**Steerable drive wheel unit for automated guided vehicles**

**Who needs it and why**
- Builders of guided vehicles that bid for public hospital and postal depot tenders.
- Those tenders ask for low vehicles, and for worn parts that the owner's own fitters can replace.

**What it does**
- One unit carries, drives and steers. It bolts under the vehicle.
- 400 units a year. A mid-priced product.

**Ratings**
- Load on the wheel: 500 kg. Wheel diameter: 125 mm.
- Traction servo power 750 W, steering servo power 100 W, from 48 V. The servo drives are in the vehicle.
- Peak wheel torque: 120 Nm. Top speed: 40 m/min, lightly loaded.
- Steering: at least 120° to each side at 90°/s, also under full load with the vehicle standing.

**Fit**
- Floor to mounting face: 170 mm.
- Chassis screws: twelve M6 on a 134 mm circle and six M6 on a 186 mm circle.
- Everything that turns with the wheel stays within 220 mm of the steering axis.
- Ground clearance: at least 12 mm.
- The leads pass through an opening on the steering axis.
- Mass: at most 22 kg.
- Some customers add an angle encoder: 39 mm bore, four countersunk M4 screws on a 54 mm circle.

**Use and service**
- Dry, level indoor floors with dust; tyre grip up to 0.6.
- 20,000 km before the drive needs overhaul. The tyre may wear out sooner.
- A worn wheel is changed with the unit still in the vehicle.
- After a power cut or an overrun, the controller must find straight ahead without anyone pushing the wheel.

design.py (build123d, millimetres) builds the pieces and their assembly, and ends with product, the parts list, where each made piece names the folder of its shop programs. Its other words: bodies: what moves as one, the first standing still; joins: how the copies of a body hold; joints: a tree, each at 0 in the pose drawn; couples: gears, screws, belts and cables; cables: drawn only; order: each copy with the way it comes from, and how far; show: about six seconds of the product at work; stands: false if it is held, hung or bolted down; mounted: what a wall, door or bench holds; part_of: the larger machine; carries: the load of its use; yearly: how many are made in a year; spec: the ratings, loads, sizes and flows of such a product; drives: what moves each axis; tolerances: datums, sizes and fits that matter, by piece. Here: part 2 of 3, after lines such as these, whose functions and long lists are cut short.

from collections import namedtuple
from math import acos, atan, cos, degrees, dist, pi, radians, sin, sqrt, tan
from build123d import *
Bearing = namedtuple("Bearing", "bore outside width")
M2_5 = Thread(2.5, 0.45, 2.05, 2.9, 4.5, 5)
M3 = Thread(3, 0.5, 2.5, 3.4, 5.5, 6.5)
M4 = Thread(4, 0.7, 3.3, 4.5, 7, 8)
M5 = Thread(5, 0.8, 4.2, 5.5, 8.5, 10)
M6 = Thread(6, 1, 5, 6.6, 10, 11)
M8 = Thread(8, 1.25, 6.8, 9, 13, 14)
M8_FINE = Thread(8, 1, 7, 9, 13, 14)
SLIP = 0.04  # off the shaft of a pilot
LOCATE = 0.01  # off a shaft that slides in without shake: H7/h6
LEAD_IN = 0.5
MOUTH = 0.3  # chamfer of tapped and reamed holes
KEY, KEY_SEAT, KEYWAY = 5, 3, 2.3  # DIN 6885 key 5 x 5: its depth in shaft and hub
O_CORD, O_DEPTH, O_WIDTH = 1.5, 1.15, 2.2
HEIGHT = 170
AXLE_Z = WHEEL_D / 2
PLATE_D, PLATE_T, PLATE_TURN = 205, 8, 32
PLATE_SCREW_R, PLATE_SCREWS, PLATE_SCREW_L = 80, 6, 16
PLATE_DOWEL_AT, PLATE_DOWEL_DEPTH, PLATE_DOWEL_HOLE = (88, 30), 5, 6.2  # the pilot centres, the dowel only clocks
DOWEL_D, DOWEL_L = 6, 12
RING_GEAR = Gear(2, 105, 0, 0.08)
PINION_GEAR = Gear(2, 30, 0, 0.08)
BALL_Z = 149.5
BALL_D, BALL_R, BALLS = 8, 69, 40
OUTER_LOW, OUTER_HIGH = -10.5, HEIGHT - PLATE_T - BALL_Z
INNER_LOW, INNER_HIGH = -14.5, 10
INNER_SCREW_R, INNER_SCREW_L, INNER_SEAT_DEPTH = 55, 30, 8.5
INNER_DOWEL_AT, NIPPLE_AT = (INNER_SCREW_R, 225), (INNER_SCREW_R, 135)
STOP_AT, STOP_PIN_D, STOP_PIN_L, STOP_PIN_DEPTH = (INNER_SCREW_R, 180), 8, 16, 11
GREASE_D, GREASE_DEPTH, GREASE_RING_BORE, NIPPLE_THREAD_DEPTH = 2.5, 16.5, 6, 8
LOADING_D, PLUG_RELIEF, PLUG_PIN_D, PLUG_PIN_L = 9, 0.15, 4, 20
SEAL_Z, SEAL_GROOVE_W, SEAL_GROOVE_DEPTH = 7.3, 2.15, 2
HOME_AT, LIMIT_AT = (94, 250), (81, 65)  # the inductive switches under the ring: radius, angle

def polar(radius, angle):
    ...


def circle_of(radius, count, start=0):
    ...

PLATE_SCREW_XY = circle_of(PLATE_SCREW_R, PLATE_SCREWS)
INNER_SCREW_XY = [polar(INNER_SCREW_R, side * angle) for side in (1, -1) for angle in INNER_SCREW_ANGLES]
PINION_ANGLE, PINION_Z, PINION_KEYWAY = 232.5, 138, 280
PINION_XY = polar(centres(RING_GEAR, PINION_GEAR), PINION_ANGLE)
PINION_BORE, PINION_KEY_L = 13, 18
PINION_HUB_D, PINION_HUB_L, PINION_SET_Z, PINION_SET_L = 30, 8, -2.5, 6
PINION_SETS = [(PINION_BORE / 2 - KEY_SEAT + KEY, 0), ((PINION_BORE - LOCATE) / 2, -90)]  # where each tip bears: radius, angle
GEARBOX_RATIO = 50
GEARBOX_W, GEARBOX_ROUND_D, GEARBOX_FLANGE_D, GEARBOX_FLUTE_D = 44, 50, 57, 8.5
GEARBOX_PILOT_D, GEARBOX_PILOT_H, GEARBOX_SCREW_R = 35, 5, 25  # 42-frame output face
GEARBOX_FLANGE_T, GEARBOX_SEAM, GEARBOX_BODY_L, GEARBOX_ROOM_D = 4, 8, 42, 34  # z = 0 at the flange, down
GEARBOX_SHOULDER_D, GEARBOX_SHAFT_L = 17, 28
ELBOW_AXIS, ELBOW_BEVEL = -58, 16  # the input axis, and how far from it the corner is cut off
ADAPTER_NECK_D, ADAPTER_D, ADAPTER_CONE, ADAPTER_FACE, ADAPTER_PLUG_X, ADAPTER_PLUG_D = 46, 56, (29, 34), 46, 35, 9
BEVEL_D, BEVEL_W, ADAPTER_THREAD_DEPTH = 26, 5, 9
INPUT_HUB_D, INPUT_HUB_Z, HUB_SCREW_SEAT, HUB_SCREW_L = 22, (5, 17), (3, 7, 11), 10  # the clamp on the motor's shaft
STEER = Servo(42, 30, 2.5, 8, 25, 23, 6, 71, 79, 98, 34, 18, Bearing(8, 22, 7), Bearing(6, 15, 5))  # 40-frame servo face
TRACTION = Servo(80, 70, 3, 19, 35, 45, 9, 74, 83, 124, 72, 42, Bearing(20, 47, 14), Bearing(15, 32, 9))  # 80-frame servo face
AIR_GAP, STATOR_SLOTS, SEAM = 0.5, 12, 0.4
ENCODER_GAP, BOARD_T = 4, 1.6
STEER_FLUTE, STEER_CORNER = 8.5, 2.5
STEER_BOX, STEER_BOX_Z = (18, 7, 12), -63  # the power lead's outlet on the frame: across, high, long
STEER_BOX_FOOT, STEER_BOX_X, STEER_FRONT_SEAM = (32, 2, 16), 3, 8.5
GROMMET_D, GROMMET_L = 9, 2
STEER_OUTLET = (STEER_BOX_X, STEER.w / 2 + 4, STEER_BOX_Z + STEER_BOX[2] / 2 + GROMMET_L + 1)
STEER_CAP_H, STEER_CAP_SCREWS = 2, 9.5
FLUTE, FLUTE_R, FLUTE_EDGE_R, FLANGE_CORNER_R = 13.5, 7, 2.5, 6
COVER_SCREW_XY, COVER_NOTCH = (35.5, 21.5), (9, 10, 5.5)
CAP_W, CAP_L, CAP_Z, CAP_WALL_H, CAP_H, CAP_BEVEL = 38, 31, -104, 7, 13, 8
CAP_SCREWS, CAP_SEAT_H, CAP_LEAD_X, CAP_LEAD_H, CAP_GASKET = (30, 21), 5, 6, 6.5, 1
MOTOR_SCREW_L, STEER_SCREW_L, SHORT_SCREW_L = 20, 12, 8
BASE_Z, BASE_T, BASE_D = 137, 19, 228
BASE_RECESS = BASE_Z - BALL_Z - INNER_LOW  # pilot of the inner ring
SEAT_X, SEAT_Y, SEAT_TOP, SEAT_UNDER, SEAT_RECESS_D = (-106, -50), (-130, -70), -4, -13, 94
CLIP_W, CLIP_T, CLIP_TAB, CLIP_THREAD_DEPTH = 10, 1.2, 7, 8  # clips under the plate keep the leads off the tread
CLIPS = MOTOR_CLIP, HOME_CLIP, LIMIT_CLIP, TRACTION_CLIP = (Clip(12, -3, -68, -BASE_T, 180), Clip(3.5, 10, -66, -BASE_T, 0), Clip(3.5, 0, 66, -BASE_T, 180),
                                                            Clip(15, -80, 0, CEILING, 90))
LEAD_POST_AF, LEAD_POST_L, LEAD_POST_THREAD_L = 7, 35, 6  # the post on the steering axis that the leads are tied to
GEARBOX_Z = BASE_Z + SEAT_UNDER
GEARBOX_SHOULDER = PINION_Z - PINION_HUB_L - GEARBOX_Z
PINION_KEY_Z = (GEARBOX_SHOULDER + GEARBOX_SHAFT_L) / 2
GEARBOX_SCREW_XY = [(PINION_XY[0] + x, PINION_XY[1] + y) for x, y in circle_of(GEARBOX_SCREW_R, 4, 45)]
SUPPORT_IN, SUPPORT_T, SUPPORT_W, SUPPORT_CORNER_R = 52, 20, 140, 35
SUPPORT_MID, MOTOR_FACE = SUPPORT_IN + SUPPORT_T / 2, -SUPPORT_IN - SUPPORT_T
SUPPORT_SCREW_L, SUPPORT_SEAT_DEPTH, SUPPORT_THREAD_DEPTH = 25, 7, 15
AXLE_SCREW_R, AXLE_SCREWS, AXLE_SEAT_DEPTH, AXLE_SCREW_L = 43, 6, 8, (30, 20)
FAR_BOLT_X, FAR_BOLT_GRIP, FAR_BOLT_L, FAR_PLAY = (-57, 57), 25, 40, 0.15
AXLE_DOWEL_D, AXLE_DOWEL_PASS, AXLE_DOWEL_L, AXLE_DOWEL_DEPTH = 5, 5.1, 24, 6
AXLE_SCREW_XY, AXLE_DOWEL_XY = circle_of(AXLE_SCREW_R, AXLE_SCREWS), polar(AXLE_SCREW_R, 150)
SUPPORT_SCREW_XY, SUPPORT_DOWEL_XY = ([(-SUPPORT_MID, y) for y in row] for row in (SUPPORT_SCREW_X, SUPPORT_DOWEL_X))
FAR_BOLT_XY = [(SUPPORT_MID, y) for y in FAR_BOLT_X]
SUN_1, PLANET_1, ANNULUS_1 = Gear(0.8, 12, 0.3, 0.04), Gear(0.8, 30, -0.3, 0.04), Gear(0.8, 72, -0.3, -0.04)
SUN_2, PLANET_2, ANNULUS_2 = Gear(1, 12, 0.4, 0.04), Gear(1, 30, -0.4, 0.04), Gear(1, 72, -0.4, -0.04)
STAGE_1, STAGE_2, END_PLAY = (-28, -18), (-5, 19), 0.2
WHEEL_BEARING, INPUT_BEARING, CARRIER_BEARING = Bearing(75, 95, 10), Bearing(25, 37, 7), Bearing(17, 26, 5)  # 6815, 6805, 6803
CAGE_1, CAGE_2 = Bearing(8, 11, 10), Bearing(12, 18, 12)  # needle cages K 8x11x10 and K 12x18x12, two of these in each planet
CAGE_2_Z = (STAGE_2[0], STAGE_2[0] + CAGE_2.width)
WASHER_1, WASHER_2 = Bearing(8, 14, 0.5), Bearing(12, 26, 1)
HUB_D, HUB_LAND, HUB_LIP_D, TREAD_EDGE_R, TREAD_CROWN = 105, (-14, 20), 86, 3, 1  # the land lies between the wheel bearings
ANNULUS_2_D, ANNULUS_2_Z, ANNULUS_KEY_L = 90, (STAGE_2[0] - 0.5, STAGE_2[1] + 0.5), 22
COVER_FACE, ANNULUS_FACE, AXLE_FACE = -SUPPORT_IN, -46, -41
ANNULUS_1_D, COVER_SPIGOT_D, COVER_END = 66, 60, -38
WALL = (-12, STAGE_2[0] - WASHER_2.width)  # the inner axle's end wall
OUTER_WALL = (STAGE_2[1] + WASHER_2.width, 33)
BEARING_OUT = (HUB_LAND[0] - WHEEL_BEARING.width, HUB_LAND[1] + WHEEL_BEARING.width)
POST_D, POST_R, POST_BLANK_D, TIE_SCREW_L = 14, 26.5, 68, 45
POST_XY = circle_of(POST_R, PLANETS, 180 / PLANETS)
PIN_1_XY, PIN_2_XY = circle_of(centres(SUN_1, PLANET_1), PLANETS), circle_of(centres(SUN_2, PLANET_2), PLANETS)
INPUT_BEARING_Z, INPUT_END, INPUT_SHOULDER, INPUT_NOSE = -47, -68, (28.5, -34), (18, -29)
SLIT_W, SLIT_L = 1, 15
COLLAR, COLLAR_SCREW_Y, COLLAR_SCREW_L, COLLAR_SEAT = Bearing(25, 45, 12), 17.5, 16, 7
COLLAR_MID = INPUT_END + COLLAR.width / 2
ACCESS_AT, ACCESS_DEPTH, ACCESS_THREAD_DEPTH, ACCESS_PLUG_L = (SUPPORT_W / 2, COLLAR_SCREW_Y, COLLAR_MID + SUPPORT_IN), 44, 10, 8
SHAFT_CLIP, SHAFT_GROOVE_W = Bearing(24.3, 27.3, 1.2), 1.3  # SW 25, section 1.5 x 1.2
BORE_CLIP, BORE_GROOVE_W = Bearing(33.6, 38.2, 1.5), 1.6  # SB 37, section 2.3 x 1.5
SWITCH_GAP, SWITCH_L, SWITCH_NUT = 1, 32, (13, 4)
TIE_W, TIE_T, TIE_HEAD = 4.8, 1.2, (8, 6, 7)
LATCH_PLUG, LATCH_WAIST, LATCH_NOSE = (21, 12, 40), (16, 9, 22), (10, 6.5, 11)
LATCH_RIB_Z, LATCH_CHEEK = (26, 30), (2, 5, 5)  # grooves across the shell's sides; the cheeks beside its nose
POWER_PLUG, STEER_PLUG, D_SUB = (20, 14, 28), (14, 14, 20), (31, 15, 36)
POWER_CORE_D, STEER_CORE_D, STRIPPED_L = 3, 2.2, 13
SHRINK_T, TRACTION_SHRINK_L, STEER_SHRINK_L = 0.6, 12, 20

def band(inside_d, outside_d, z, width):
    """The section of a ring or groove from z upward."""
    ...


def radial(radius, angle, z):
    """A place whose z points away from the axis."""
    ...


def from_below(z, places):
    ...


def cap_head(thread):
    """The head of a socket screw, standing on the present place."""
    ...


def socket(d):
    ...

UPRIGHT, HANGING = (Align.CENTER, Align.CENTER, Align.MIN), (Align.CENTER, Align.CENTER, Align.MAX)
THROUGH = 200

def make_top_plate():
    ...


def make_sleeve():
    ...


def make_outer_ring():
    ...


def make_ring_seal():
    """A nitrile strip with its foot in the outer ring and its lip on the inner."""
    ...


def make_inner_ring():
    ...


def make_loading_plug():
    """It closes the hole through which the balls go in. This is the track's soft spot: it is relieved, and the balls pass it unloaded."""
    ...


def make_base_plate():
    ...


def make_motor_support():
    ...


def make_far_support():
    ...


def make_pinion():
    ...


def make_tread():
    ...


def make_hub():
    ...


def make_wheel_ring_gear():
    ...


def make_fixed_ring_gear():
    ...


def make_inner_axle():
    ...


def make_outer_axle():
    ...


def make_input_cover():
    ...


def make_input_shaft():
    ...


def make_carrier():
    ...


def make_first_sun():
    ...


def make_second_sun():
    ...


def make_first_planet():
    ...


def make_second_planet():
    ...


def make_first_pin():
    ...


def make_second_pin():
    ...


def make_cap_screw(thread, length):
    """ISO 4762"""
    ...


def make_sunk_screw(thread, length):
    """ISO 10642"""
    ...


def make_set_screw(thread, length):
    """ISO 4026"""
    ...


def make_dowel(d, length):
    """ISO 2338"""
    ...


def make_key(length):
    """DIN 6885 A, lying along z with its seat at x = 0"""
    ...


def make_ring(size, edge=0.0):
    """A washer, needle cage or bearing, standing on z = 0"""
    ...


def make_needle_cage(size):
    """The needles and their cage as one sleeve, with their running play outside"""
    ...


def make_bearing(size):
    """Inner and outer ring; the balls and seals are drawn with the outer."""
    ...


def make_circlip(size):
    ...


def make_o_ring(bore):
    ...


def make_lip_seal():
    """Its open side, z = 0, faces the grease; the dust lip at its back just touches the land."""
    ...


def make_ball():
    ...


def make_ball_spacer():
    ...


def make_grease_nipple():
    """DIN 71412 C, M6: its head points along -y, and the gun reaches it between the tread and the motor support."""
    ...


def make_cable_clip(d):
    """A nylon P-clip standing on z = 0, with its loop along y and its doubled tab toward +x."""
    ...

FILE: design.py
def make_lead_post():
    """A hexagon spacer with a male and a female end; each lead lies on one of its flats."""
    with BuildPart() as post:
        with BuildSketch():
            RegularPolygon(LEAD_POST_AF / 2, 6, major_radius=False)
        extrude(amount=LEAD_POST_L)
        chamfer(post.faces().sort_by(Axis.Z)[-1].edges(), LEAD_IN)
        Cylinder(M4.d / 2, LEAD_POST_THREAD_L, align=HANGING)
        with Locations((0, 0, LEAD_POST_L)):
            Hole(M4.core / 2, LEAD_POST_THREAD_L)
    return post.part


def pinch(thread, seat, width):
    """A slit toward +y in a hub of that width, and the hole of the screw that bears at seat and draws it shut."""
    with Locations((0, 0, seat[2])):
        Box(SLIT_W, THROUGH, width, align=(Align.CENTER, Align.MIN, Align.CENTER), mode=Mode.SUBTRACT)
    with Locations(Location(seat, (0, 90, 0))):
        Hole(thread.d / 2)
        Hole(thread.clear / 2, seat[0])
        Cylinder(thread.head / 2 + 0.25, THROUGH, align=UPRIGHT, mode=Mode.SUBTRACT)


def make_clamp_collar():
    with BuildPart() as collar:
        add(make_ring(COLLAR, LEAD_IN))
        pinch(M5, (COLLAR_SEAT, COLLAR_SCREW_Y, COLLAR.width / 2), COLLAR.width)
    return collar.part


def make_switch():
    """An M8 x 1 inductive switch; its sensing face is z = 0."""
    with BuildPart() as switch:
        Cylinder(M8_FINE.d / 2, SWITCH_L, align=HANGING)
        chamfer(switch.edges().filter_by(GeomType.CIRCLE), LEAD_IN)
    return switch.part


def make_switch_nut():
    with BuildPart() as nut:
        with BuildSketch():
            RegularPolygon(SWITCH_NUT[0] / 2, 6, major_radius=False)
            Circle(M8_FINE.d / 2, mode=Mode.SUBTRACT)
        extrude(amount=SWITCH_NUT[1])
    return nut.part


# ================================================================ bought: the two servo motors
def stack(motor):
    """Where the stator begins and ends along z."""
    return -motor.frame + 1, -motor.front.width - 3


def frame_room(motor):
    """Adds the pilot, and cuts the stator's room, the front bearing's seat and the shaft's hole."""
    Cylinder(motor.pilot_d / 2, motor.pilot_h, align=UPRIGHT)
    revolve(band(0, motor.stator_d, -motor.frame, motor.frame + stack(motor)[1]), Axis.Z, mode=Mode.SUBTRACT)
    revolve(band(0, motor.front.outside, -motor.frame, motor.frame), Axis.Z, mode=Mode.SUBTRACT)
    Hole(motor.front.bore / 2 + AIR_GAP)


def make_stator(motor):
    """The slotted stack and its end windings."""
    low, high = stack(motor)
    turns, depth = (high - low) / 7, (motor.stator_d - motor.rotor_d) / 2
    with BuildPart() as stator:
        revolve(band(motor.rotor_d, motor.stator_d, low + turns, high - low - 2 * turns), Axis.Z)
        with BuildSketch(Plane.XY.offset(low)):
            with PolarLocations(motor.rotor_d / 2, STATOR_SLOTS):
                Rectangle(depth / 3, depth / 7)
        extrude(amount=high - low, mode=Mode.SUBTRACT)
        revolve(band(motor.rotor_d + depth / 2, motor.stator_d - depth / 2, low, high - low), Axis.Z)
    return stator.part


def make_rotor(motor):
    """Shaft, magnet drum and encoder disc."""
    low, high = stack(motor)
    turns, disc = (high - low) / 7, -motor.shield - ENCODER_GAP
    with BuildPart() as rotor:
        revolve(band(0, motor.shaft_d, 0, motor.shaft_l), Axis.Z)
        chamfer(rotor.faces().sort_by(Axis.Z)[-1].edges(), LEAD_IN)
        revolve(band(0, motor.front.bore, -motor.frame, motor.frame), Axis.Z)
        revolve(band(0, motor.front.bore + 3, low, -low - motor.front.width), Axis.Z)
        revolve(band(0, motor.rotor_d - 2 * AIR_GAP, low + turns, high - low - 2 * turns), Axis.Z)
        revolve(band(0, motor.rear.bore, disc, -disc - motor.frame), Axis.Z)
        revolve(band(0, motor.rear.outside - 1, disc - 1, 1), Axis.Z)
    return rotor.part


def make_encoder_board(motor):
    """The board on its two posts, with the read head over the disc."""
    z, radius = -motor.shield - 2 * ENCODER_GAP, 0.4 * motor.stator_d
    with BuildPart() as board:
        with Locations((0, 0, z)):
            Cylinder(radius, BOARD_T, align=HANGING)
            with PolarLocations(0.85 * radius, 2):
                Cylinder(radius / 10, 2 * ENCODER_GAP, align=UPRIGHT)
            with Locations((0, motor.rear.outside / 3)):
                Box(5, 4, ENCODER_GAP / 2, align=UPRIGHT)
            with Locations((0, 0, -BOARD_T), (0, 0.6 * radius, -BOARD_T)):
                Box(radius / 2, radius / 3, 2, align=HANGING)
    return board.part


def length_of(section, low, high):
    """A length of a motor's housing, with the seam at its rear end."""
    with BuildPart() as housing:
        extrude(section.moved(Pos(Z=low)), high - low)
        chamfer(housing.faces().sort_by(Axis.Z)[0].outer_wire().edges(), SEAM)
    return housing.part


def make_end_shield(motor, section):
    with BuildPart() as shield:
        add(length_of(section, -motor.shield, -motor.frame))
        with Locations((0, 0, -motor.frame)):
            Hole(motor.rear.outside / 2)
    return shield.part


def traction_section():
    with BuildSketch() as section:
        Rectangle(TRACTION.w, TRACTION.w)
        with GridLocations(TRACTION.w, TRACTION.w, 2, 2):
            RectangleRounded(2 * FLUTE, 2 * FLUTE, FLUTE_R, mode=Mode.SUBTRACT)
        fillet(section.vertices().filter_by(lambda v: max(abs(v.X), abs(v.Y)) > TRACTION.w / 2 - 1e-3), FLUTE_EDGE_R)
    return section.sketch


def make_traction_frame():
    with BuildPart() as frame:
        add(length_of(traction_section(), -TRACTION.frame, 0))
        with BuildSketch():
            RectangleRounded(TRACTION.w, TRACTION.w, FLANGE_CORNER_R)
            with PolarLocations(TRACTION.screw_r, 4, 45):
                Circle(M5.clear / 2, mode=Mode.SUBTRACT)
        extrude(amount=-TRACTION.flange)
        frame_room(TRACTION)
    return frame.part


def make_traction_cover():
    with BuildPart() as cover:
        add(length_of(traction_section(), -TRACTION.length, -TRACTION.shield))
        revolve(band(0, TRACTION.stator_d - 4, -TRACTION.length + 3, TRACTION.length), Axis.Z, mode=Mode.SUBTRACT)
        screws = [(side * COVER_SCREW_XY[0], level * COVER_SCREW_XY[1]) for side in (-1, 1) for level in (-1, 1)]
        with from_below(-TRACTION.length + COVER_NOTCH[2], screws):
            Box(COVER_NOTCH[0] + 1, COVER_NOTCH[1] + 1, COVER_NOTCH[2], align=UPRIGHT, mode=Mode.SUBTRACT)
            cap_head(M4)
    return cover.part


def make_traction_cap():
    """The cable cap on the encoder cover: z up from the motor's top, the leads leave toward +y."""
    with BuildPart() as cap:
        Box(CAP_W - 2 * SEAM, CAP_L - 2 * SEAM, CAP_GASKET, align=UPRIGHT)
        with Locations((0, 0, CAP_GASKET)):
            Box(CAP_W, CAP_L, CAP_H - CAP_GASKET, align=UPRIGHT)
        top = cap.faces().sort_by(Axis.Z)[-1]
        chamfer(top.edges().sort_by(Axis.Y)[:3], CAP_BEVEL, CAP_H - CAP_WALL_H, reference=top)
        with Locations((0, 0, CAP_SEAT_H)):
            with GridLocations(*CAP_SCREWS, 2, 2):
                Cylinder(M3.seat / 2 + 0.5, CAP_H, align=UPRIGHT, mode=Mode.SUBTRACT)
            with GridLocations(CAP_W, CAP_SCREWS[1], 2, 2):
                Box(CAP_W - CAP_SCREWS[0], M3.seat + 1, CAP_H, align=UPRIGHT, mode=Mode.SUBTRACT)
            with GridLocations(*CAP_SCREWS, 2, 2):
                cap_head(M3)
        with BuildSketch(Plane.XZ.offset(-CAP_L / 2)):
            with Locations((-CAP_LEAD_X, CAP_LEAD_H), (CAP_LEAD_X, CAP_LEAD_H)):
                Circle(GROMMET_D / 2 + 0.5)
        extrude(amount=-GROMMET_L)
    return cap.part


def steering_section():
    """Two corners are fluted for the flange screws, the other two bevelled."""
    with BuildSketch() as section:
        Rectangle(STEER.w, STEER.w)
        chamfer(section.vertices(), STEER_CORNER)
        with PolarLocations(STEER.w / sqrt(2), 2, -45, rotate=False):
            RectangleRounded(2 * STEER_FLUTE, 2 * STEER_FLUTE, M4.seat / 2, mode=Mode.SUBTRACT)
    return section.sketch


def make_steering_frame():
    with BuildPart() as frame:
        add(length_of(steering_section(), -STEER.frame, -STEER_FRONT_SEAM))
        add(length_of(steering_section(), -STEER_FRONT_SEAM, 0))
        with BuildSketch() as flange:
            Rectangle(STEER.w, STEER.w)
            chamfer(flange.vertices(), STEER_CORNER)
            with PolarLocations(STEER.screw_r, 2, -45):
                Circle(M4.clear / 2, mode=Mode.SUBTRACT)
        extrude(amount=-STEER.flange)
        # The outlet is a hood on a flat foot, with a grommet toward the flange.
        for across, high, long in (STEER_BOX_FOOT, STEER_BOX):
            with BuildSketch(Plane.XZ.offset(-STEER.w / 2)) as outlet:
                with Locations((STEER_BOX_X, STEER_BOX_Z)):
                    Rectangle(across, long)
                chamfer(outlet.vertices(), STEER_CORNER)
            extrude(amount=-high)
        with Locations(STEER_OUTLET):
            Cylinder(GROMMET_D / 2, 2 * GROMMET_L, align=HANGING)
        frame_room(STEER)
    return frame.part


def make_steering_cover():
    middle = -(STEER.length + STEER.shield) / 2
    with BuildPart() as cover:
        add(length_of(steering_section(), -STEER.length, -STEER.shield))
        revolve(band(0, STEER.stator_d - 2, -STEER.length + 2, STEER.length), Axis.Z, mode=Mode.SUBTRACT)
        # The lid of the encoder lead, with its grommet and four screws
        with Locations(Location((STEER_FLUTE / 2 - STEER_CORNER / 2, STEER.w / 2, middle), (-90, 0, 0))):
            Box(STEER.w - STEER_FLUTE - STEER_CORNER, STEER.length - STEER.shield - 2 * SEAM, STEER_CAP_H, align=UPRIGHT)
            Cylinder(GROMMET_D / 2, STEER_CAP_H + 1.5, align=UPRIGHT)
            with Locations((0, 0, STEER_CAP_H)):
                with GridLocations(STEER.w - STEER_FLUTE - STEER_CORNER - 6, STEER_CAP_SCREWS, 2, 2):
                    cap_head(M2_5)
    return cover.part


# ================================================================ bought: the right-angle gearbox (z = 0 at its output flange)
def gearbox_section(round_d):
    with BuildSketch() as section:
        Rectangle(GEARBOX_W, GEARBOX_W)
        Circle(round_d / 2, mode=Mode.INTERSECT)
    return section.sketch


def fluted_section():
    """The corners are fluted for the heads of the flange's screws and for a ball-ended driver."""
    with BuildSketch() as section:
        add(gearbox_section(GEARBOX_ROUND_D))
        with PolarLocations(GEARBOX_SCREW_R, 4, 45):
            Circle(GEARBOX_FLUTE_D / 2, mode=Mode.SUBTRACT)
    return section.sketch


def make_gearbox_flange():
    with BuildPart() as flange:
        add(length_of(fluted_section(), -GEARBOX_SEAM, 0))
        extrude(gearbox_section(GEARBOX_FLANGE_D), -GEARBOX_FLANGE_T)
        with PolarLocations(GEARBOX_SCREW_R, 4, 45):
            Hole(M4.clear / 2)
        Cylinder(GEARBOX_PILOT_D / 2, GEARBOX_PILOT_H, align=UPRIGHT)
        chamfer(flange.faces().sort_by(Axis.Z)[-1].edges(), LEAD_IN)
        Hole(GEARBOX_SHOULDER_D / 2 + SLIP)
    return flange.part


def make_gearbox_body():
    with BuildPart() as body:
        add(length_of(fluted_section(), -GEARBOX_BODY_L, -GEARBOX_SEAM))
        Hole(GEARBOX_ROOM_D / 2, GEARBOX_BODY_L)
    return body.part


def make_gearbox_adapter():
    """The motor adapter, which points along +x."""
    half, input_axis = GEARBOX_W / 2, Axis((0, 0, ELBOW_AXIS), (1, 0, 0))
    with BuildPart() as adapter:
        with BuildSketch(Plane.XY.offset(ELBOW_AXIS)):
            Polygon((half, 0), (ADAPTER_FACE, 0), (ADAPTER_FACE, ADAPTER_D / 2), (ADAPTER_CONE[1], ADAPTER_D / 2),
                    (ADAPTER_CONE[0], ADAPTER_NECK_D / 2), (half, ADAPTER_NECK_D / 2), align=None)
        revolve(axis=input_axis)
        with Locations((0, 0, ELBOW_AXIS)):
            Box(THROUGH, GEARBOX_W, GEARBOX_W, mode=Mode.INTERSECT)
        # The two corners that take the motor's screws are square.
        with BuildSketch(Plane.YZ.offset(ADAPTER_CONE[1])):
            with Locations(*[(way * half / 2, ELBOW_AXIS + way * half / 2) for way in (-1, 1)]):
                RectangleRounded(half, half, STEER_CORNER)
        extrude(amount=ADAPTER_FACE - ADAPTER_CONE[1])
        chamfer(adapter.faces().sort_by(Axis.X)[0].edges(), SEAM)
        with Locations(Location((ADAPTER_FACE, 0, ELBOW_AXIS), (0, 90, 0))):
            Hole(STEER.pilot_d / 2)
            with PolarLocations(STEER.screw_r, 2, -45):
                Hole(M4.d / 2, ADAPTER_THREAD_DEPTH)
        # The plug over the clamp screw
        with Locations(Location((ADAPTER_PLUG_X, -half + 1.5, ELBOW_AXIS), (90, 0, 0))):
            Cylinder(ADAPTER_PLUG_D / 2, 2, align=UPRIGHT, mode=Mode.SUBTRACT)
            add(socket(M5.d), mode=Mode.SUBTRACT)
    return adapter.part


def make_gearbox_elbow():
    """The bevel housing, open toward the adapter on +x."""
    half = GEARBOX_W / 2
    with BuildSketch() as back:
        add(gearbox_section(GEARBOX_ROUND_D))
        Rectangle(2 * GEARBOX_W, GEARBOX_W, align=(Align.MIN, Align.CENTER))
    with BuildPart() as elbow:
        with Locations((0, 0, -GEARBOX_BODY_L)):
            Box(GEARBOX_W, GEARBOX_W, GEARBOX_W, align=HANGING)
        # The body's rounded back runs down, across the corner and along the underside.
        for angle, reach in ((0, half), (45, ELBOW_BEVEL), (90, half)):
            extrude(Pos(Z=ELBOW_AXIS) * Rot(Y=-angle) * Pos(X=half - reach) * back.sketch, GEARBOX_W, both=True, mode=Mode.INTERSECT)
        revolve(band(0, BEVEL_D + 2, ELBOW_AXIS, -ELBOW_AXIS), Axis.Z, mode=Mode.SUBTRACT)
        with Locations(Location((half, 0, ELBOW_AXIS), (0, 90, 0))):
            Hole(BEVEL_D / 2 + 1, half)
    return elbow.part


def make_gearbox_output():
    """The 13 h7 output shaft with the planetary stages as one drum and the bevel wheel under it; the keyway faces +x."""
    seat, shoulder, bevel = (PINION_BORE - LOCATE) / 2, GEARBOX_SHOULDER, ELBOW_AXIS + BEVEL_D / 2 + 0.5
    with BuildPart() as shaft:
        with BuildSketch(Plane.XZ):
            Polygon((0, bevel - BEVEL_W), (BEVEL_D / 2 - BEVEL_W, bevel - BEVEL_W), (BEVEL_D / 2, bevel), (BEVEL_D / 2, -GEARBOX_BODY_L + 1),
                    (GEARBOX_ROOM_D / 2 - 1, -GEARBOX_BODY_L + 1), (GEARBOX_ROOM_D / 2 - 1, -GEARBOX_SEAM - 1), (GEARBOX_SHOULDER_D / 2, -GEARBOX_SEAM - 1),
                    (GEARBOX_SHOULDER_D / 2, shoulder), (seat, shoulder), (seat, GEARBOX_SHAFT_L), (0, GEARBOX_SHAFT_L), align=None)
        revolve(axis=Axis.Z)
        chamfer(shaft.faces().sort_by(Axis.Z)[-1].edges(), LEAD_IN)
        with Locations((0, 0, GEARBOX_SHAFT_L)):
            CounterSinkHole(M4.core / 2, M4.d / 2 + 0.5, 8, 90)
        with Locations((PINION_BORE / 2 - KEY_SEAT, 0, PINION_KEY_Z)):
            add(make_key(PINION_KEY_L), mode=Mode.SUBTRACT)
    return shaft.part


def make_gearbox_input():
    """The clamp hub on the motor's shaft and its bevel pinion, in the motor's coordinates."""
    bevel, (low, high) = ADAPTER_FACE - BEVEL_D / 2 - 0.5, INPUT_HUB_Z
    with BuildPart() as shaft:
        with BuildSketch(Plane.XZ):
            Polygon((0, bevel - 2), (BEVEL_D / 2, bevel - 2), (BEVEL_D / 2, bevel), (BEVEL_D / 2 - BEVEL_W, bevel + BEVEL_W), (0, bevel + BEVEL_W), align=None)
        revolve(axis=Axis.Z)
        revolve(band(0, BEVEL_D / 2, low, bevel - low), Axis.Z)
        revolve(band(0, INPUT_HUB_D, low, high - low), Axis.Z)
        Hole(STEER.shaft_d / 2, STEER.shaft_l + 1)
        pinch(M3, HUB_SCREW_SEAT, high - low)
    return shaft.part


# ================================================================ bought: plugs (the lead enters at z = 0) and ties
def make_power_plug(size):
    """A four-way housing with a latch."""
    wide, deep, long = size
    with BuildPart() as plug:
        Box(*size, align=UPRIGHT)
        fillet(plug.edges().filter_by(Axis.Z), 2)
        with Locations((0, 0, long)):
            with GridLocations(wide / 2.2, deep / 2.2, 2, 2):
                Box(wide / 3, deep / 3, long / 2, align=HANGING, mode=Mode.SUBTRACT)
        with Locations((0, deep / 2, long / 2)):
            Box(wide / 4, 4, long / 2)
    return plug.part


def make_cores(size, d):
    """The four cores that fan out of a power lead's jacket to the plug's contacts."""
    with BuildPart() as cores:
        for contact in GridLocations(size[0] / 2.2, size[1] / 2.2, 2, 2).local_locations:
            with BuildSketch(Plane.XY.offset(-STRIPPED_L)):
                with Locations(contact.position.normalized() * 0.6 * d):
                    Circle(d / 2)
            with BuildSketch():
                with Locations(contact):
                    Circle(d / 2)
            loft()
    return cores.part


def make_shrink_tube(d, length):
    return make_ring(Bearing(d, d + 2 * SHRINK_T, length))


def make_latch_plug():
    """The grey shell of a six-way 1394 encoder plug, with a latch in each side."""
    wide, deep, long = LATCH_PLUG
    with BuildPart() as plug:
        with BuildSketch(Plane.XZ):
            side = [(wide / 2, 0), (wide / 2, LATCH_WAIST[1] - 3), (LATCH_WAIST[0] / 2, LATCH_WAIST[1] + 2), (LATCH_WAIST[0] / 2, LATCH_WAIST[2]),
                    (wide / 2, LATCH_WAIST[2]), (wide / 2, long - 7), (wide / 2 - 1.5, long - 7), (wide / 2 - 1.5, long)]
            Polygon(*side, *[(-x, z) for x, z in reversed(side)], align=None)
        extrude(amount=deep / 2, both=True)
        # The seam between the shell's halves
        with BuildSketch(Plane.XZ):
            Polygon(*side, *[(-x, z) for x, z in reversed(side)], align=None)
            add(offset(amount=-SEAM, mode=Mode.PRIVATE), mode=Mode.SUBTRACT)
        extrude(amount=SEAM / 2, both=True, mode=Mode.SUBTRACT)
        with Locations(*[(way * wide / 2, 0, z) for way in (-1, 1) for z in LATCH_RIB_Z]):
            Box(2, deep, 1, mode=Mode.SUBTRACT)
        with Locations((0, 0, LATCH_WAIST[2] - 4.5)):
            Box(wide - 0.5, deep / 2, 7)
        with Locations((0, -deep / 2, long - 9), (0, deep / 2, long - 9)):
            Box(wide - 7, 1, 9, mode=Mode.SUBTRACT)
        with Locations(*[(way * (LATCH_NOSE[0] + LATCH_CHEEK[0] + 1) / 2, 0, long) for way in (-1, 1)]):
            Box(*LATCH_CHEEK, align=UPRIGHT)
    return plug.part


def make_latch_plug_nose():
    with BuildPart() as nose:
        Box(*LATCH_NOSE, align=UPRIGHT)
        chamfer(nose.edges().filter_by(Axis.Z).group_by(Axis.X)[0], 1.5)
        with Locations((0, 0, LATCH_NOSE[2])):
            Box(LATCH_NOSE[0] - 3, LATCH_NOSE[1] - 3, LATCH_NOSE[2] / 2, align=HANGING, mode=Mode.SUBTRACT)
        # The dimples that the socket's springs catch in
        with Locations(*[(0, way * LATCH_NOSE[1] / 2, LATCH_NOSE[2] / 3) for way in (-1, 1)]):
            Box(1.5, 1, 2.5, mode=Mode.SUBTRACT)
    return nose.part


def make_d_sub():
    wide, deep, long = D_SUB
    with BuildPart() as hood:
        with BuildSketch(Plane.XZ):
            Polygon((deep / 2, 0), (wide / 2, long / 2), (wide / 2, long), (-wide / 2, long), (-wide / 2, long / 2), (-deep / 2, 0), align=None)
        extrude(amount=deep / 2, both=True)
        with BuildSketch(Plane.XY.offset(long)) as shell:
            Trapezoid(17, 8, 80)
            fillet(shell.vertices(), 2)
            with GridLocations(25, 0, 2, 1):
                Circle(1.5)
        extrude(amount=6)
    return hood.part


def make_tie(loop, radius, head):
    """A cable tie drawn tight round a polygon with corners of that radius."""
    with BuildPart() as tie:
        with BuildSketch(Plane.XY.offset(-TIE_W / 2)):
            Polygon(*loop, align=None)
            inside = offset(amount=radius, mode=Mode.PRIVATE)
            offset(amount=radius + TIE_T)
            add(inside, mode=Mode.SUBTRACT)
        extrude(amount=TIE_W)
        with Locations(head):
            Box(*TIE_HEAD)
        extrude(inside, TIE_HEAD[2], both=True, mode=Mode.SUBTRACT)
    return tie.part


# ================================================================ where the pieces stand
def aimed(origin, along, across):
    """A place whose z points along a lead, and whose x lies as near to across as it can."""
    z = Vector(along).normalized()
    return Plane(origin, x_dir=Vector(across) - z * z.dot(Vector(across)), z_dir=z).location


def point(place, *xyz):
    return [round(v, 2) for v in (place * Pos(*xyz)).position]


def under_base(clip):
    return Pos(clip.x, clip.y, BASE_Z + clip.z) * Rot(Z=clip.angle) * FLIP


AXLE = Plane((0, 0, AXLE_Z), x_dir=(0, 1, 0), z_dir=(1, 0, 0)).location
FLIP = Rot(180, 0, 0)
TOP, OUTER, INNER = Pos(Z=HEIGHT) * Rot(Z=PLATE_TURN), Pos(Z=BALL_Z) * Rot(Z=PLATE_TURN), Pos(Z=BALL_Z)
BASE, GEARBOX = Pos(Z=BASE_Z), Pos(*PINION_XY, GEARBOX_Z)
TRACTION_MOTOR = AXLE * Pos(Z=MOTOR_FACE)
STEER_MOTOR = Plane((PINION_XY[0] + ADAPTER_FACE, PINION_XY[1], GEARBOX_Z + ELBOW_AXIS), x_dir=(0, -1, 0), z_dir=(-1, 0, 0)).location
CAP = TRACTION_MOTOR * Location((0, TRACTION.w / 2, CAP_Z), (-90, 0, 180))
COLLAR_PLACE = AXLE * Pos(Z=INPUT_END)

# The pinion meshes with the ring, and is set on by whole teeth so that its keyway faces -y.
PINION_PITCH = 360 / PINION_GEAR.teeth
PINION_MESH = PINION_ANGLE + 180 + PINION_PITCH / 2 + (PINION_ANGLE - PLATE_TURN) * RING_GEAR.teeth / PINION_GEAR.teeth
PINION_TURN = PINION_MESH - PINION_PITCH * round((PINION_MESH - PINION_KEYWAY) / PINION_PITCH)
OUTPUT = GEARBOX * Rot(Z=PINION_TURN)
PLANET_TURN = 180 + 180 / PLANET_1.teeth

# Balls and spacers take turns round the track; the last ball stays at the loading hole.
ROW = sorted(((k * 180 / BALLS + 180) % 360 - 180 for k in range(2 * BALLS)), key=lambda angle: -abs(angle))
BALL_ANGLES = [angle for angle in ROW if round(angle * BALLS / 180) % 2 == 0]
SPACER_ANGLES = [angle for angle in ROW if angle not in BALL_ANGLES]

SWITCH_Z = BALL_Z + OUTER_LOW - SWITCH_GAP
LATCH_PLUG_PLACE = aimed((-2, 35, 208), (-3, 32, 37), (1, -0.35, 0.35))
POWER_PLUG_PLACE = aimed((29, 75, 220), (17, 14, 20), (1, -0.5, 0))
STEER_PLUG_PLACE = aimed((-37, 128, 224), (-12, 15, -3), (1, 0, 0))
D_SUB_PLACE = aimed((132, -6, 169), (-3, 10, 0), (1, 0, 0))
COIL = aimed((68, 30, 186), (87, -49, 0), (0, 1, 0))  # the hank of switch leads on the top plate: x across, y up, z along
MOTOR_TIE = STEER_MOTOR * Pos(Z=-41)
SLEEVE_TIE_Z = BASE_Z - BASE_RECESS + LEAD_POST_L - TIE_W / 2
TRACTION_SHRINK, STEER_SHRINK = aimed((-6, 19, 190), (1, 16, 6), (5, -3, 7)), STEER_PLUG_PLACE * Pos(Z=-STRIPPED_L - STEER_SHRINK_L)
UPPER_TIE = TRACTION_SHRINK * Pos(Z=TRACTION_SHRINK_L / 2)
# Each lead's diameter, and the flat of the post that it lies on
Lead = namedtuple("Lead", "d angle")
LEADS = HOME_LEAD, LIMIT_LEAD, TRACTION_POWER, TRACTION_SIGNAL, STEER_POWER, STEER_SIGNAL = [Lead(d, 30 + 60 * k) for k, d in enumerate((3.5, 3.5, 8, 7, 6, 6))]
SLEEVE_TIE_R = 4
SLEEVE_TIE_LOOP = [polar(LEAD_POST_AF / 2 + d - SLEEVE_TIE_R, angle) for d, angle in LEADS]
MOTOR_TIE_LOOP = [(19, -19), (19, 28), (10, 35), (5, 35), (-19, 19), (-19, -19)]

if __name__ == "__main__":
    ball, spacer, ring_seal, lip_seal = make_ball(), make_ball_spacer(), make_ring_seal(), make_lip_seal()
    first_planet, second_planet, first_pin, second_pin = make_first_planet(), make_second_planet(), make_first_pin(), make_second_pin()
    first_cage, second_cage, first_washer, second_washer = make_needle_cage(CAGE_1), make_needle_cage(CAGE_2), make_ring(WASHER_1), make_ring(WASHER_2)
    wheel_bearing, input_bearing, carrier_bearing = make_bearing(WHEEL_BEARING), make_bearing(INPUT_BEARING), make_bearing(CARRIER_BEARING)
    plate_screw, ring_screw = make_sunk_screw(M6, PLATE_SCREW_L), make_cap_screw(M8, INNER_SCREW_L)
    support_screw, tie_screw = make_cap_screw(M6, SUPPORT_SCREW_L), make_cap_screw(M6, TIE_SCREW_L)
    flange_screw, far_screw = (make_cap_screw(M5, length) for length in AXLE_SCREW_L)
    motor_screw, steer_screw, short_screw = make_cap_screw(M5, MOTOR_SCREW_L), make_cap_screw(M4, STEER_SCREW_L), make_cap_screw(M4, SHORT_SCREW_L)

    far_bolt, pinion_screw, switch_clip = make_cap_screw(M8, FAR_BOLT_L), make_set_screw(M4, PINION_SET_L), make_cable_clip(HOME_CLIP.d)
    dowel, switch, switch_nut = make_dowel(DOWEL_D, DOWEL_L), make_switch(), make_switch_nut()
    assembly = Compound(children=[
        # The fixed link
        TOP * make_top_plate(),  # Top plate-1
        TOP * make_sleeve(),  # Cable sleeve-1
        OUTER * make_outer_ring(),  # Toothed ring-1
        *[TOP * Pos(x, y) * plate_screw for x, y in PLATE_SCREW_XY],  # Plate screw
        TOP * Pos(*polar(*PLATE_DOWEL_AT), PLATE_DOWEL_DEPTH - PLATE_T - DOWEL_L - 1) * dowel,  # Dowel-1
        OUTER * Pos(Z=SEAL_Z) * ring_seal,  # Ring seal-1
        OUTER * Pos(Z=-SEAL_Z) * FLIP * ring_seal,  # Ring seal-2
        # The slewing ring's turning side
        INNER * make_inner_ring(),  # Inner ring-1
        INNER * make_loading_plug(),  # Loading plug-1
        INNER * Pos(INNER_SCREW_R, 0, INNER_HIGH - PLUG_PIN_L) * make_dowel(PLUG_PIN_D, PLUG_PIN_L),  # Plug pin-1
        *[INNER * Rot(Z=angle) * Pos(X=BALL_R) * ball for angle in BALL_ANGLES],  # Ball
        *[INNER * Rot(Z=angle) * Pos(X=BALL_R) * spacer for angle in SPACER_ANGLES],  # Ball spacer
        *[INNER * Pos(x, y, INNER_HIGH - INNER_SEAT_DEPTH) * ring_screw for x, y in INNER_SCREW_XY],  # Ring screw
        INNER * Pos(*polar(*INNER_DOWEL_AT), INNER_LOW - DOWEL_L / 2) * dowel,  # Dowel-2
        INNER * Pos(*polar(*STOP_AT), INNER_HIGH - STOP_PIN_DEPTH) * make_dowel(STOP_PIN_D, STOP_PIN_L),  # Stop pin-1
        # The frame
        BASE * make_base_plate(),  # Base plate-1
        BASE * Pos(*polar(*NIPPLE_AT), -BASE_T) * FLIP * make_grease_nipple(),  # Grease nipple-1
        BASE * Pos(*polar(*NIPPLE_AT), -BASE_RECESS - O_DEPTH / 2) * make_o_ring(GREASE_RING_BORE),  # Grease O-ring-1
        AXLE * Pos(Z=-SUPPORT_IN) * make_motor_support(),  # Motor support-1
        AXLE * Pos(Z=SUPPORT_IN) * make_far_support(),  # Far support-1
        *[BASE * Pos(x, y, -SUPPORT_SEAT_DEPTH) * support_screw for x, y in SUPPORT_SCREW_XY],  # Support screw
        *[BASE * Pos(x, y, -BASE_T - DOWEL_L / 2) * dowel for x, y in SUPPORT_DOWEL_XY],  # Dowel
        *[BASE * Pos(x, y, -BASE_T - FAR_BOLT_GRIP) * FLIP * far_bolt for x, y in FAR_BOLT_XY],  # Far bolt
        AXLE * Pos(Z=-SUPPORT_IN) * Location(ACCESS_AT, (0, 90, 0)) * make_set_screw(M8, ACCESS_PLUG_L),  # Access plug-1
        *[Pos(*polar(*place), SWITCH_Z) * switch for place in (HOME_AT, LIMIT_AT)],  # Inductive switch
        *[BASE * Pos(*polar(*place), -BASE_T - SWITCH_NUT[1]) * switch_nut for place in (HOME_AT, LIMIT_AT)],  # Switch nut
        # The steering drive
        OUTPUT * Pos(Z=PINION_Z - GEARBOX_Z) * make_pinion(),  # Pinion-1
        OUTPUT * Pos(PINION_BORE / 2 - KEY_SEAT, 0, PINION_KEY_Z) * make_key(PINION_KEY_L),  # Pinion key-1
        *[OUTPUT * radial(tip + PINION_SET_L, angle, PINION_Z - GEARBOX_Z + PINION_SET_Z) * pinion_screw for tip, angle in PINION_SETS],  # Pinion screw
        GEARBOX * make_gearbox_flange(),  # Gearbox flange-1
        GEARBOX * make_gearbox_body(),  # Gearbox body-1
        GEARBOX * make_gearbox_elbow(),  # Gearbox elbow-1
        GEARBOX * make_gearbox_adapter(),  # Gearbox adapter-1
        OUTPUT * make_gearbox_output(),  # Gearbox output-1
        STEER_MOTOR * make_gearbox_input(),  # Gearbox input-1
        STEER_MOTOR * Location(HUB_SCREW_SEAT, (0, 90, 0)) * make_cap_screw(M3, HUB_SCREW_L),  # Gearbox clamp screw-1
        *[BASE * Pos(x, y, SEAT_UNDER - GEARBOX_FLANGE_T) * FLIP * steer_screw for x, y in GEARBOX_SCREW_XY],  # Gearbox screw
        *[STEER_MOTOR * Pos(x, y, -STEER.flange) * FLIP * steer_screw for x, y in circle_of(STEER.screw_r, 2, -45)],  # Steering motor screw
        STEER_MOTOR * make_steering_frame(),  # Steering motor frame-1
        STEER_MOTOR * make_end_shield(STEER, steering_section()),  # Steering motor shield-1
        STEER_MOTOR * make_steering_cover(),  # Steering motor cover-1
        STEER_MOTOR * make_stator(STEER),  # Steering stator-1
        STEER_MOTOR * make_rotor(STEER),  # Steering rotor-1
        STEER_MOTOR * Pos(Z=-STEER.front.width) * make_ring(STEER.front._replace(bore=STEER.front.bore + SLIP), MOUTH),  # Steering front bearing-1
        STEER_MOTOR * Pos(Z=-STEER.frame - STEER.rear.width) * make_ring(STEER.rear._replace(bore=STEER.rear.bore + SLIP), MOUTH),  # Steering rear bearing-1
        STEER_MOTOR * make_encoder_board(STEER),  # Steering encoder board-1
        # The traction motor
        TRACTION_MOTOR * make_traction_frame(),  # Traction motor frame-1
        TRACTION_MOTOR * make_end_shield(TRACTION, traction_section()),  # Traction motor shield-1
        TRACTION_MOTOR * make_traction_cover(),  # Traction motor cover-1
        CAP * make_traction_cap(),  # Traction cable cap-1
        TRACTION_MOTOR * make_stator(TRACTION),  # Traction stator-1
        TRACTION_MOTOR * make_rotor(TRACTION),  # Traction rotor-1
        TRACTION_MOTOR * Pos(Z=-TRACTION.front.width) * make_ring(TRACTION.front._replace(bore=TRACTION.front.bore + SLIP), MOUTH),  # Traction front bearing-1
        TRACTION_MOTOR * Pos(Z=-TRACTION.shield) * make_ring(TRACTION.rear._replace(bore=TRACTION.rear.bore + SLIP), MOUTH),  # Traction rear bearing-1
        TRACTION_MOTOR * make_encoder_board(TRACTION),  # Traction encoder board-1
        *[TRACTION_MOTOR * Pos(x, y, -TRACTION.flange) * FLIP * motor_screw for x, y in circle_of(TRACTION.screw_r, 4, 45)],  # Motor screw
        # The reducer's input
        AXLE * make_input_cover(),  # Input cover-1
        AXLE * make_input_shaft(),  # Input shaft-1
        COLLAR_PLACE * make_clamp_collar(),  # Clamp collar-1
        AXLE * Location((COLLAR_SEAT, COLLAR_SCREW_Y, COLLAR_MID), (0, 90, 0)) * make_cap_screw(M5, COLLAR_SCREW_L),  # Collar screw-1
        AXLE * Pos(Z=INPUT_BEARING_Z) * input_bearing[0],  # Input bearing inner-1
        AXLE * Pos(Z=INPUT_BEARING_Z) * input_bearing[1],  # Input bearing outer-1
        AXLE * Pos(Z=INPUT_BEARING_Z - SHAFT_CLIP.width) * make_circlip(SHAFT_CLIP),  # Shaft circlip-1
        AXLE * Pos(Z=INPUT_BEARING_Z - BORE_CLIP.width) * make_circlip(BORE_CLIP),  # Bore circlip-1
        AXLE * Pos(Z=ANNULUS_FACE + O_DEPTH / 2) * make_o_ring(COVER_SPIGOT_D),  # Cover O-ring-1
        # First stage: the ring stands, the carrier turns
        AXLE * make_first_sun(),  # First sun-1
        AXLE * make_fixed_ring_gear(),  # Fixed ring gear-1
        AXLE * Pos(Z=AXLE_FACE + O_DEPTH / 2) * make_o_ring(ANNULUS_1_D),  # Axle O-ring-1
        AXLE * make_carrier(),  # Carrier-1
        *[AXLE * Pos(x, y) * Rot(Z=PLANET_TURN) * first_planet for x, y in PIN_1_XY],  # First planet
        *[AXLE * Pos(x, y) * first_pin for x, y in PIN_1_XY],  # First pin
        *[AXLE * Pos(x, y, STAGE_1[0]) * first_cage for x, y in PIN_1_XY],  # First needle cage
        *[AXLE * Pos(x, y, STAGE_1[1]) * first_washer for x, y in PIN_1_XY],  # First washer
        AXLE * Pos(Z=WALL[0]) * carrier_bearing[0],  # Carrier bearing inner-1
        AXLE * Pos(Z=WALL[0]) * carrier_bearing[1],  # Carrier bearing outer-1
        # Second stage: the pins stand, the ring turns the wheel
        AXLE * make_second_sun(),  # Second sun-1
        *[AXLE * Pos(x, y) * Rot(Z=PLANET_TURN) * second_planet for x, y in PIN_2_XY],  # Second planet
        *[AXLE * Pos(x, y) * second_pin for x, y in PIN_2_XY],  # Second pin
        *[AXLE * Pos(x, y, z) * second_cage for z in CAGE_2_Z[::-1] for x, y in PIN_2_XY],  # Second needle cage
        *[AXLE * Pos(x, y, z) * second_washer for z in (STAGE_2[1], WALL[1]) for x, y in PIN_2_XY],  # Second washer
        AXLE * make_wheel_ring_gear(),  # Wheel ring gear-1
        AXLE * Pos(ANNULUS_2_D / 2 - KEY_SEAT, 0, sum(ANNULUS_2_Z) / 2) * make_key(ANNULUS_KEY_L),  # Ring key-1
        # Axle and wheel
        AXLE * make_inner_axle(),  # Inner axle-1
        AXLE * make_outer_axle(),  # Outer axle-1
        *[AXLE * Pos(x, y, OUTER_WALL[1]) * tie_screw for x, y in POST_XY],  # Post screw
        *[AXLE * Pos(x, y, MOTOR_FACE + AXLE_SEAT_DEPTH) * FLIP * flange_screw for x, y in AXLE_SCREW_XY],  # Flange screw
        *[AXLE * Pos(x, y, -MOTOR_FACE - AXLE_SEAT_DEPTH) * far_screw for x, y in AXLE_SCREW_XY],  # Far screw
        AXLE * Pos(*AXLE_DOWEL_XY, -SUPPORT_IN - AXLE_DOWEL_DEPTH + 0.5) * make_dowel(AXLE_DOWEL_D, AXLE_DOWEL_L),  # Flange dowel-1
        *[AXLE * Pos(Z=z) * wheel_bearing[0] for z in (BEARING_OUT[0], HUB_LAND[1])],  # Wheel bearing inner
        *[AXLE * Pos(Z=z) * wheel_bearing[1] for z in (BEARING_OUT[0], HUB_LAND[1])],  # Wheel bearing outer
        AXLE * Pos(Z=BEARING_OUT[0]) * FLIP * lip_seal,  # Lip seal-1
        AXLE * Pos(Z=BEARING_OUT[1]) * lip_seal,  # Lip seal-2
        AXLE * make_hub(),  # Hub-1
        AXLE * make_tread(),  # Tread-1
        # Clips, plugs and ties
        BASE * Pos(Z=-BASE_RECESS) * make_lead_post(),  # Lead post-1
        under_base(MOTOR_CLIP) * make_cable_clip(MOTOR_CLIP.d),  # Motor lead clip-1
        *[under_base(clip) * switch_clip for clip in (HOME_CLIP, LIMIT_CLIP)],  # Switch lead clip
        under_base(TRACTION_CLIP) * make_cable_clip(TRACTION_CLIP.d),  # Traction lead clip-1
        *[under_base(clip) * Pos(clip.d / 2 + CLIP_TAB, 0, 2 * CLIP_T) * short_screw for clip in CLIPS],  # Short screw
        LATCH_PLUG_PLACE * make_latch_plug(),  # Encoder plug-1
        LATCH_PLUG_PLACE * Pos(Z=LATCH_PLUG[2]) * make_latch_plug_nose(),  # Encoder plug nose-1
        POWER_PLUG_PLACE * make_power_plug(POWER_PLUG),  # Traction power plug-1
        POWER_PLUG_PLACE * make_cores(POWER_PLUG, POWER_CORE_D),  # Traction plug cores-1
        STEER_PLUG_PLACE * make_power_plug(STEER_PLUG),  # Steering power plug-1
        STEER_PLUG_PLACE * make_cores(STEER_PLUG, STEER_CORE_D),  # Steering plug cores-1
        TRACTION_SHRINK * make_shrink_tube(TRACTION_POWER.d, TRACTION_SHRINK_L),  # Traction shrink tube-1
        STEER_SHRINK * make_shrink_tube(STEER_POWER.d, STEER_SHRINK_L),  # Steering shrink tube-1
        D_SUB_PLACE * make_d_sub(),  # Steering encoder plug-1
        MOTOR_TIE * make_tie(MOTOR_TIE_LOOP, 2, (25, -12)),  # Motor tie-1
        Pos(Z=SLEEVE_TIE_Z) * make_tie(SLEEVE_TIE_LOOP, SLEEVE_TIE_R, (-3, -12)),  # Sleeve tie-1
        UPPER_TIE * make_tie([(-1, -1), (9, -0.5), (9, 0.5), (-1, 1)], 4.2, (14, 0)),  # Upper tie-1
        COIL * make_tie([(-5, -6), (5, -6), (5, 6), (-5, 6)], 4, (12, 4)),  # Coil tie-1
    ])


# ================================================================ the product
def copies(name, count, first=1):
    return [f"{name}-{k}" for k in range(first, first + count)]


def made(name, material, finish):
    return {name: {"folder": name.lower().replace(" ", "_"), "material": material, "finish": finish}}


def unit(name, parts):
    """The parts of one bought unit: (piece, finish, material, grams)."""
    return {piece: {"bought": name, "finish": finish, "material": material, "grams": grams} for piece, finish, material, grams in parts}


def servo_parts(name, grams):
    kinds = [("motor frame", "black paint", "aluminium"), ("motor shield", "black paint", "aluminium"), ("motor cover", "black paint", "aluminium"),
             ("stator", "copper", "steel"), ("rotor", "steel", "steel"), ("front bearing", "steel", "steel"), ("rear bearing", "steel", "steel"),
             ("encoder board", "green plastic", "FR4")]
    return [(f"{name} {part}", finish, material, mass) for (part, finish, material), mass in zip(kinds, grams)]


def thread_at(thread, start, end, male=False):
    return {"male": male, "d": thread.d, "pitch": thread.pitch, "from": list(start), "to": list(end)}


def put(names, way, travel):
    return {"put": [names] if isinstance(names, str) else names, "from": way, "travel": travel}


def group(name, *steps):
    return {"group": name, "steps": list(steps)}


def first(*names):
    return {"put": list(names)}


def cord(d, *stops):
    """A cord on the carriage. A stop is a point, or an axis where the cord's direction is given too."""
    points = [stop.position if isinstance(stop, Axis) else Vector(*stop) for stop in stops]
    legs = [after - here for here, after in zip(points, points[1:])]
    ways = [legs[0], *[out.normalized() * back.length + back.normalized() * out.length for back, out in zip(legs, legs[1:])], legs[-1]]
    ways = [stop.direction if isinstance(stop, Axis) else way.normalized() for stop, way in zip(stops, ways)]
    return {"d": d, "finish": "black rubber", "through": [["carriage", [round(v, 2) for v in at], [round(v, 3) for v in way]] for at, way in zip(points, ways)]}


def along(place, *heights):
    return [(place * Pos(Z=z)).z_axis for z in heights]


def through_clip(clip, aside=0, lower=0):
    """Where a lead passes a clip, on its way toward the steering axis."""
    place = under_base(clip)
    return Axis(point(place, aside, 0, CLIP_T + clip.d / 2 + lower), place.y_axis.direction * -place.y_axis.direction.dot(place.position))


def at_post(lead):
    return Axis((*polar((LEAD_POST_AF + lead.d) / 2, lead.angle), SLEEVE_TIE_Z), UP)


def hank(*shares):
    """The spare length of a switch lead, wound into a long hank: one turn at each share of the way from its lowest to its highest."""
    lowest = [(65, 28, 179), (82, 4, 181), (98, -14, 183), (115, -22, 183), (127, -4, 181), (117, 15, 180), (96, 27, 180), (75, 37, 180), (66, 56, 180), (52, 70, 182), (42, 58, 187), (51, 43, 183)]
    highest = [(62, 24, 192), (79, 2, 192), (98, -11, 192), (118, -14, 190), (130, 6, 187), (120, 24, 187), (94, 29, 188), (73, 34, 192), (65, 53, 194), (52, 65, 198), (39, 50, 201), (47, 35, 197)]
    return [Vector(low) * (1 - share) + Vector(high) * share for share in shares for low, high in zip(lowest, highest)]


def hinge(name, on, moves, at, axis):
    return {"name": name, "type": "hinge", "on": on, "moves": moves, "at": at, "axis": axis}


UP, DOWN, OUTBOARD, INBOARD, SIDEWAYS = [0, 0, 1], [0, 0, -1], [1, 0, 0], [-1, 0, 0], [0, 1, 0]
STEEL, ALLOY, CASE, ALUMINIUM = "steel C45", "alloy steel 42CrMo4", "case-hardening steel 16MnCr5", "aluminium 6061-T6"
TRACTION_PARTS = servo_parts("Traction", (470, 70, 250, 1180, 660, 105, 30, 15)) + [("Traction cable cap", "black paint", "aluminium", 25)]
STEERING_PARTS = servo_parts("Steering", (150, 30, 45, 200, 100, 12, 4, 4))
GEARBOX_PARTS = [("Gearbox flange", "blackened steel", "steel", 110), ("Gearbox body", "steel", "steel", 190), ("Gearbox elbow", "black paint", "aluminium", 110), ("Gearbox adapter", "black paint", "aluminium", 60),
                 ("Gearbox output", "steel", "steel", 250), ("Gearbox input", "steel", "steel", 60), ("Gearbox clamp screw", "blackened steel", "steel", 1)]
TRACTION_UNIT, STEERING_UNIT, GEARBOX_UNIT = ([f"{part[0]}-1" for part in parts] for parts in (TRACTION_PARTS, STEERING_PARTS, GEARBOX_PARTS))
GEARBOX_HOUSING = GEARBOX_UNIT[:4]
POWER_PLUGS = [[f"{motor} power plug-1", f"{motor} plug cores-1"] for motor in ("Traction", "Steering")]

STEER_RATIO = RING_GEAR.teeth / PINION_GEAR.teeth
FIRST_RATIO, SECOND_RATIO = 1 + ANNULUS_1.teeth / SUN_1.teeth, ANNULUS_2.teeth / SUN_2.teeth
TRACTION_NM, STEERING_NM, MOTOR_RPM, GEARBOX_PEAK_NM, STEER_EFFICIENCY, SPUR_EFFICIENCY = 2.39, 0.32, 3000, 24, 0.9, 0.97
WHEEL_PEAK_NM, TOP_SPEED = 120, 40000 / 60  # N m; mm a second, with the motor at 4,280 rpm

pieces = {
    **made("Top plate", STEEL, "blackened steel"), **made("Cable sleeve", STEEL, "steel"),
    **made("Toothed ring", ALLOY, "blackened steel"), **made("Inner ring", ALLOY, "steel"), **made("Loading plug", ALLOY, "steel"),
    **made("Base plate", ALUMINIUM, "aluminium"), **made("Motor support", ALUMINIUM, "aluminium"), **made("Far support", ALUMINIUM, "aluminium"),
    **made("Pinion", STEEL, "steel"), **made("Input cover", ALUMINIUM, "aluminium"), **made("Input shaft", ALLOY, "steel"),
    **made("First sun", CASE, "steel"), **made("First planet", CASE, "steel"), **made("First pin", CASE, "steel"),
    **made("Second sun", CASE, "steel"), **made("Second planet", CASE, "steel"), **made("Second pin", CASE, "steel"),
    **made("Carrier", ALLOY, "steel"), **made("Fixed ring gear", ALLOY, "blackened steel"), **made("Wheel ring gear", ALLOY, "steel"),
    **made("Inner axle", ALLOY, "blackened steel"), **made("Outer axle", ALLOY, "blackened steel"), **made("Hub", STEEL, "blackened steel"),
    **made("Tread", "TPU", "#4a1612 plastic"),
    **unit("servo motor 48 V 750 W 2.39 Nm 3000 rpm with encoder, 80 frame", TRACTION_PARTS),
    **unit("servo motor 48 V 100 W 0.32 Nm 3000 rpm with encoder, 40 frame", STEERING_PARTS),
    **unit(f"right-angle planetary gearbox {GEARBOX_RATIO}:1, 42 frame, {GEARBOX_PEAK_NM} Nm", GEARBOX_PARTS),
    **unit("ball bearing 6815-2RS C3 75x95x10", [("Wheel bearing inner", "steel", "steel", 55), ("Wheel bearing outer", "steel", "steel", 95)]),
    **unit("ball bearing 6803-ZZ C3 17x26x5", [("Carrier bearing inner", "steel", "steel", 3), ("Carrier bearing outer", "steel", "steel", 4)]),
    # The 6805 is the sealed kind, 2RS, and keeps the grease from the motor
    "Input bearing inner": {"bought": "BEARING 6805"}, "Input bearing outer": {"bought": "BEARING 6805"},
    **unit("needle roller cage K 8x11x10", [("First needle cage", "steel", "steel", 2)]),
    **unit("needle roller cage K 12x18x12", [("Second needle cage", "steel", "steel", 7)]),
    **unit("hardened shim washer DIN 988 8x14x0.5", [("First washer", "steel", "steel", 0.4)]),
    **unit("hardened thrust washer AS 1226, 12x26x1", [("Second washer", "steel", "steel", 3)]),
    **unit("lip seal DIN 3760 AS 80x95x8 NBR", [("Lip seal", "black rubber", "rubber NBR", 25)]),
    **unit("slewing ring lip seal strip NBR", [("Ring seal", "black rubber", "rubber NBR", 4)]),
    **unit("nylon ball spacer for 8 mm balls", [("Ball spacer", "white plastic", "PA6", 0.1)]),
    **unit("grease nipple DIN 71412 C M6, 90 degrees", [("Grease nipple", "zinc steel", "steel", 8)]),
    **unit(f"nylon P-clip {MOTOR_CLIP.d} mm", [("Motor lead clip", "black plastic", "PA6", 1.2)]),
    **unit(f"nylon P-clip {TRACTION_CLIP.d} mm", [("Traction lead clip", "black plastic", "PA6", 1.4)]),
    **unit(f"nylon P-clip {HOME_CLIP.d} mm", [("Switch lead clip", "black plastic", "PA6", 0.6)]),
    **unit("clamp collar 25x45x12", [("Clamp collar", "blackened steel", "steel", 95)]),
    **unit("snap ring SW 25x1.2 for shafts, flat wire without lugs", [("Shaft circlip", "blackened steel", "spring steel", 1)]),
    **unit("snap ring SB 37x1.5 for bores, flat wire without lugs", [("Bore circlip", "blackened steel", "spring steel", 3)]),
    **unit(f"hardened dowel pin ISO 8734 {STOP_PIN_D}x{STOP_PIN_L}", [("Stop pin", "steel", "steel", 6)]),
    **unit(f"hexagon spacer M4x{LEAD_POST_L}, male and female", [("Lead post", "blackened steel", "steel", 11)]),
    **unit(f"parallel key DIN 6885 A 5x5x{PINION_KEY_L}", [("Pinion key", "steel", "steel", 3)]),
    **unit(f"parallel key DIN 6885 A 5x5x{ANNULUS_KEY_L}", [("Ring key", "steel", "steel", 4)]),
    **unit("inductive proximity switch M8x1, flush, range 1.5 mm, 10-30 V, PNP, normally open", [("Inductive switch", "chrome", "brass", 12)]),
    **unit("encoder plug 1394 six-way", [("Encoder plug", "#a9a9a2 plastic", "PBT", 10), ("Encoder plug nose", "chrome", "steel", 2)]),
    **unit("power plug four-way 6.3 mm, 30 A", [("Traction power plug", "#eeeedd plastic", "PA6", 12), ("Traction plug cores", "black rubber", "copper", 1.5)]),
    **unit("power plug four-way, 9 A", [("Steering power plug", "#eeeedd plastic", "PA6", 5), ("Steering plug cores", "black rubber", "copper", 0.6)]),
    **unit("D-sub plug nine-way with metal hood", [("Steering encoder plug", "#45484c paint", "zinc", 25)]),
    **{name: {"bought": f"cable tie 4.8 x {length}", "finish": "white plastic", "material": "PA6", "grams": 1, "flexible": True}
       for name, length in (("Motor tie", 250), ("Sleeve tie", 160), ("Upper tie", 120), ("Coil tie", 150))},
    **{f"{motor} shrink tube": {"bought": f"heat-shrink tube for a {lead.d} mm lead", "finish": "black rubber", "material": "PE", "grams": 0.3, "flexible": True}
       for motor, lead in (("Traction", TRACTION_POWER), ("Steering", STEER_POWER))},
    "Ball": {"bought": f"BALL {BALL_D}"},
    "Cover O-ring": {"bought": f"ORING {COVER_SPIGOT_D}x{O_CORD}"}, "Axle O-ring": {"bought": f"ORING {ANNULUS_1_D}x{O_CORD}"},
    "Grease O-ring": {"bought": f"ORING {GREASE_RING_BORE}x{O_CORD}"},
    "Dowel": {"bought": f"ISO2338 {DOWEL_D}x{DOWEL_L}"}, "Plug pin": {"bought": f"ISO2338 {PLUG_PIN_D}x{PLUG_PIN_L}"},
    "Flange dowel": {"bought": f"ISO2338 {AXLE_DOWEL_D}x{AXLE_DOWEL_L}"},
    "Plate screw": {"bought": f"ISO10642 M6x{PLATE_SCREW_L}", "finish": "blackened steel"},
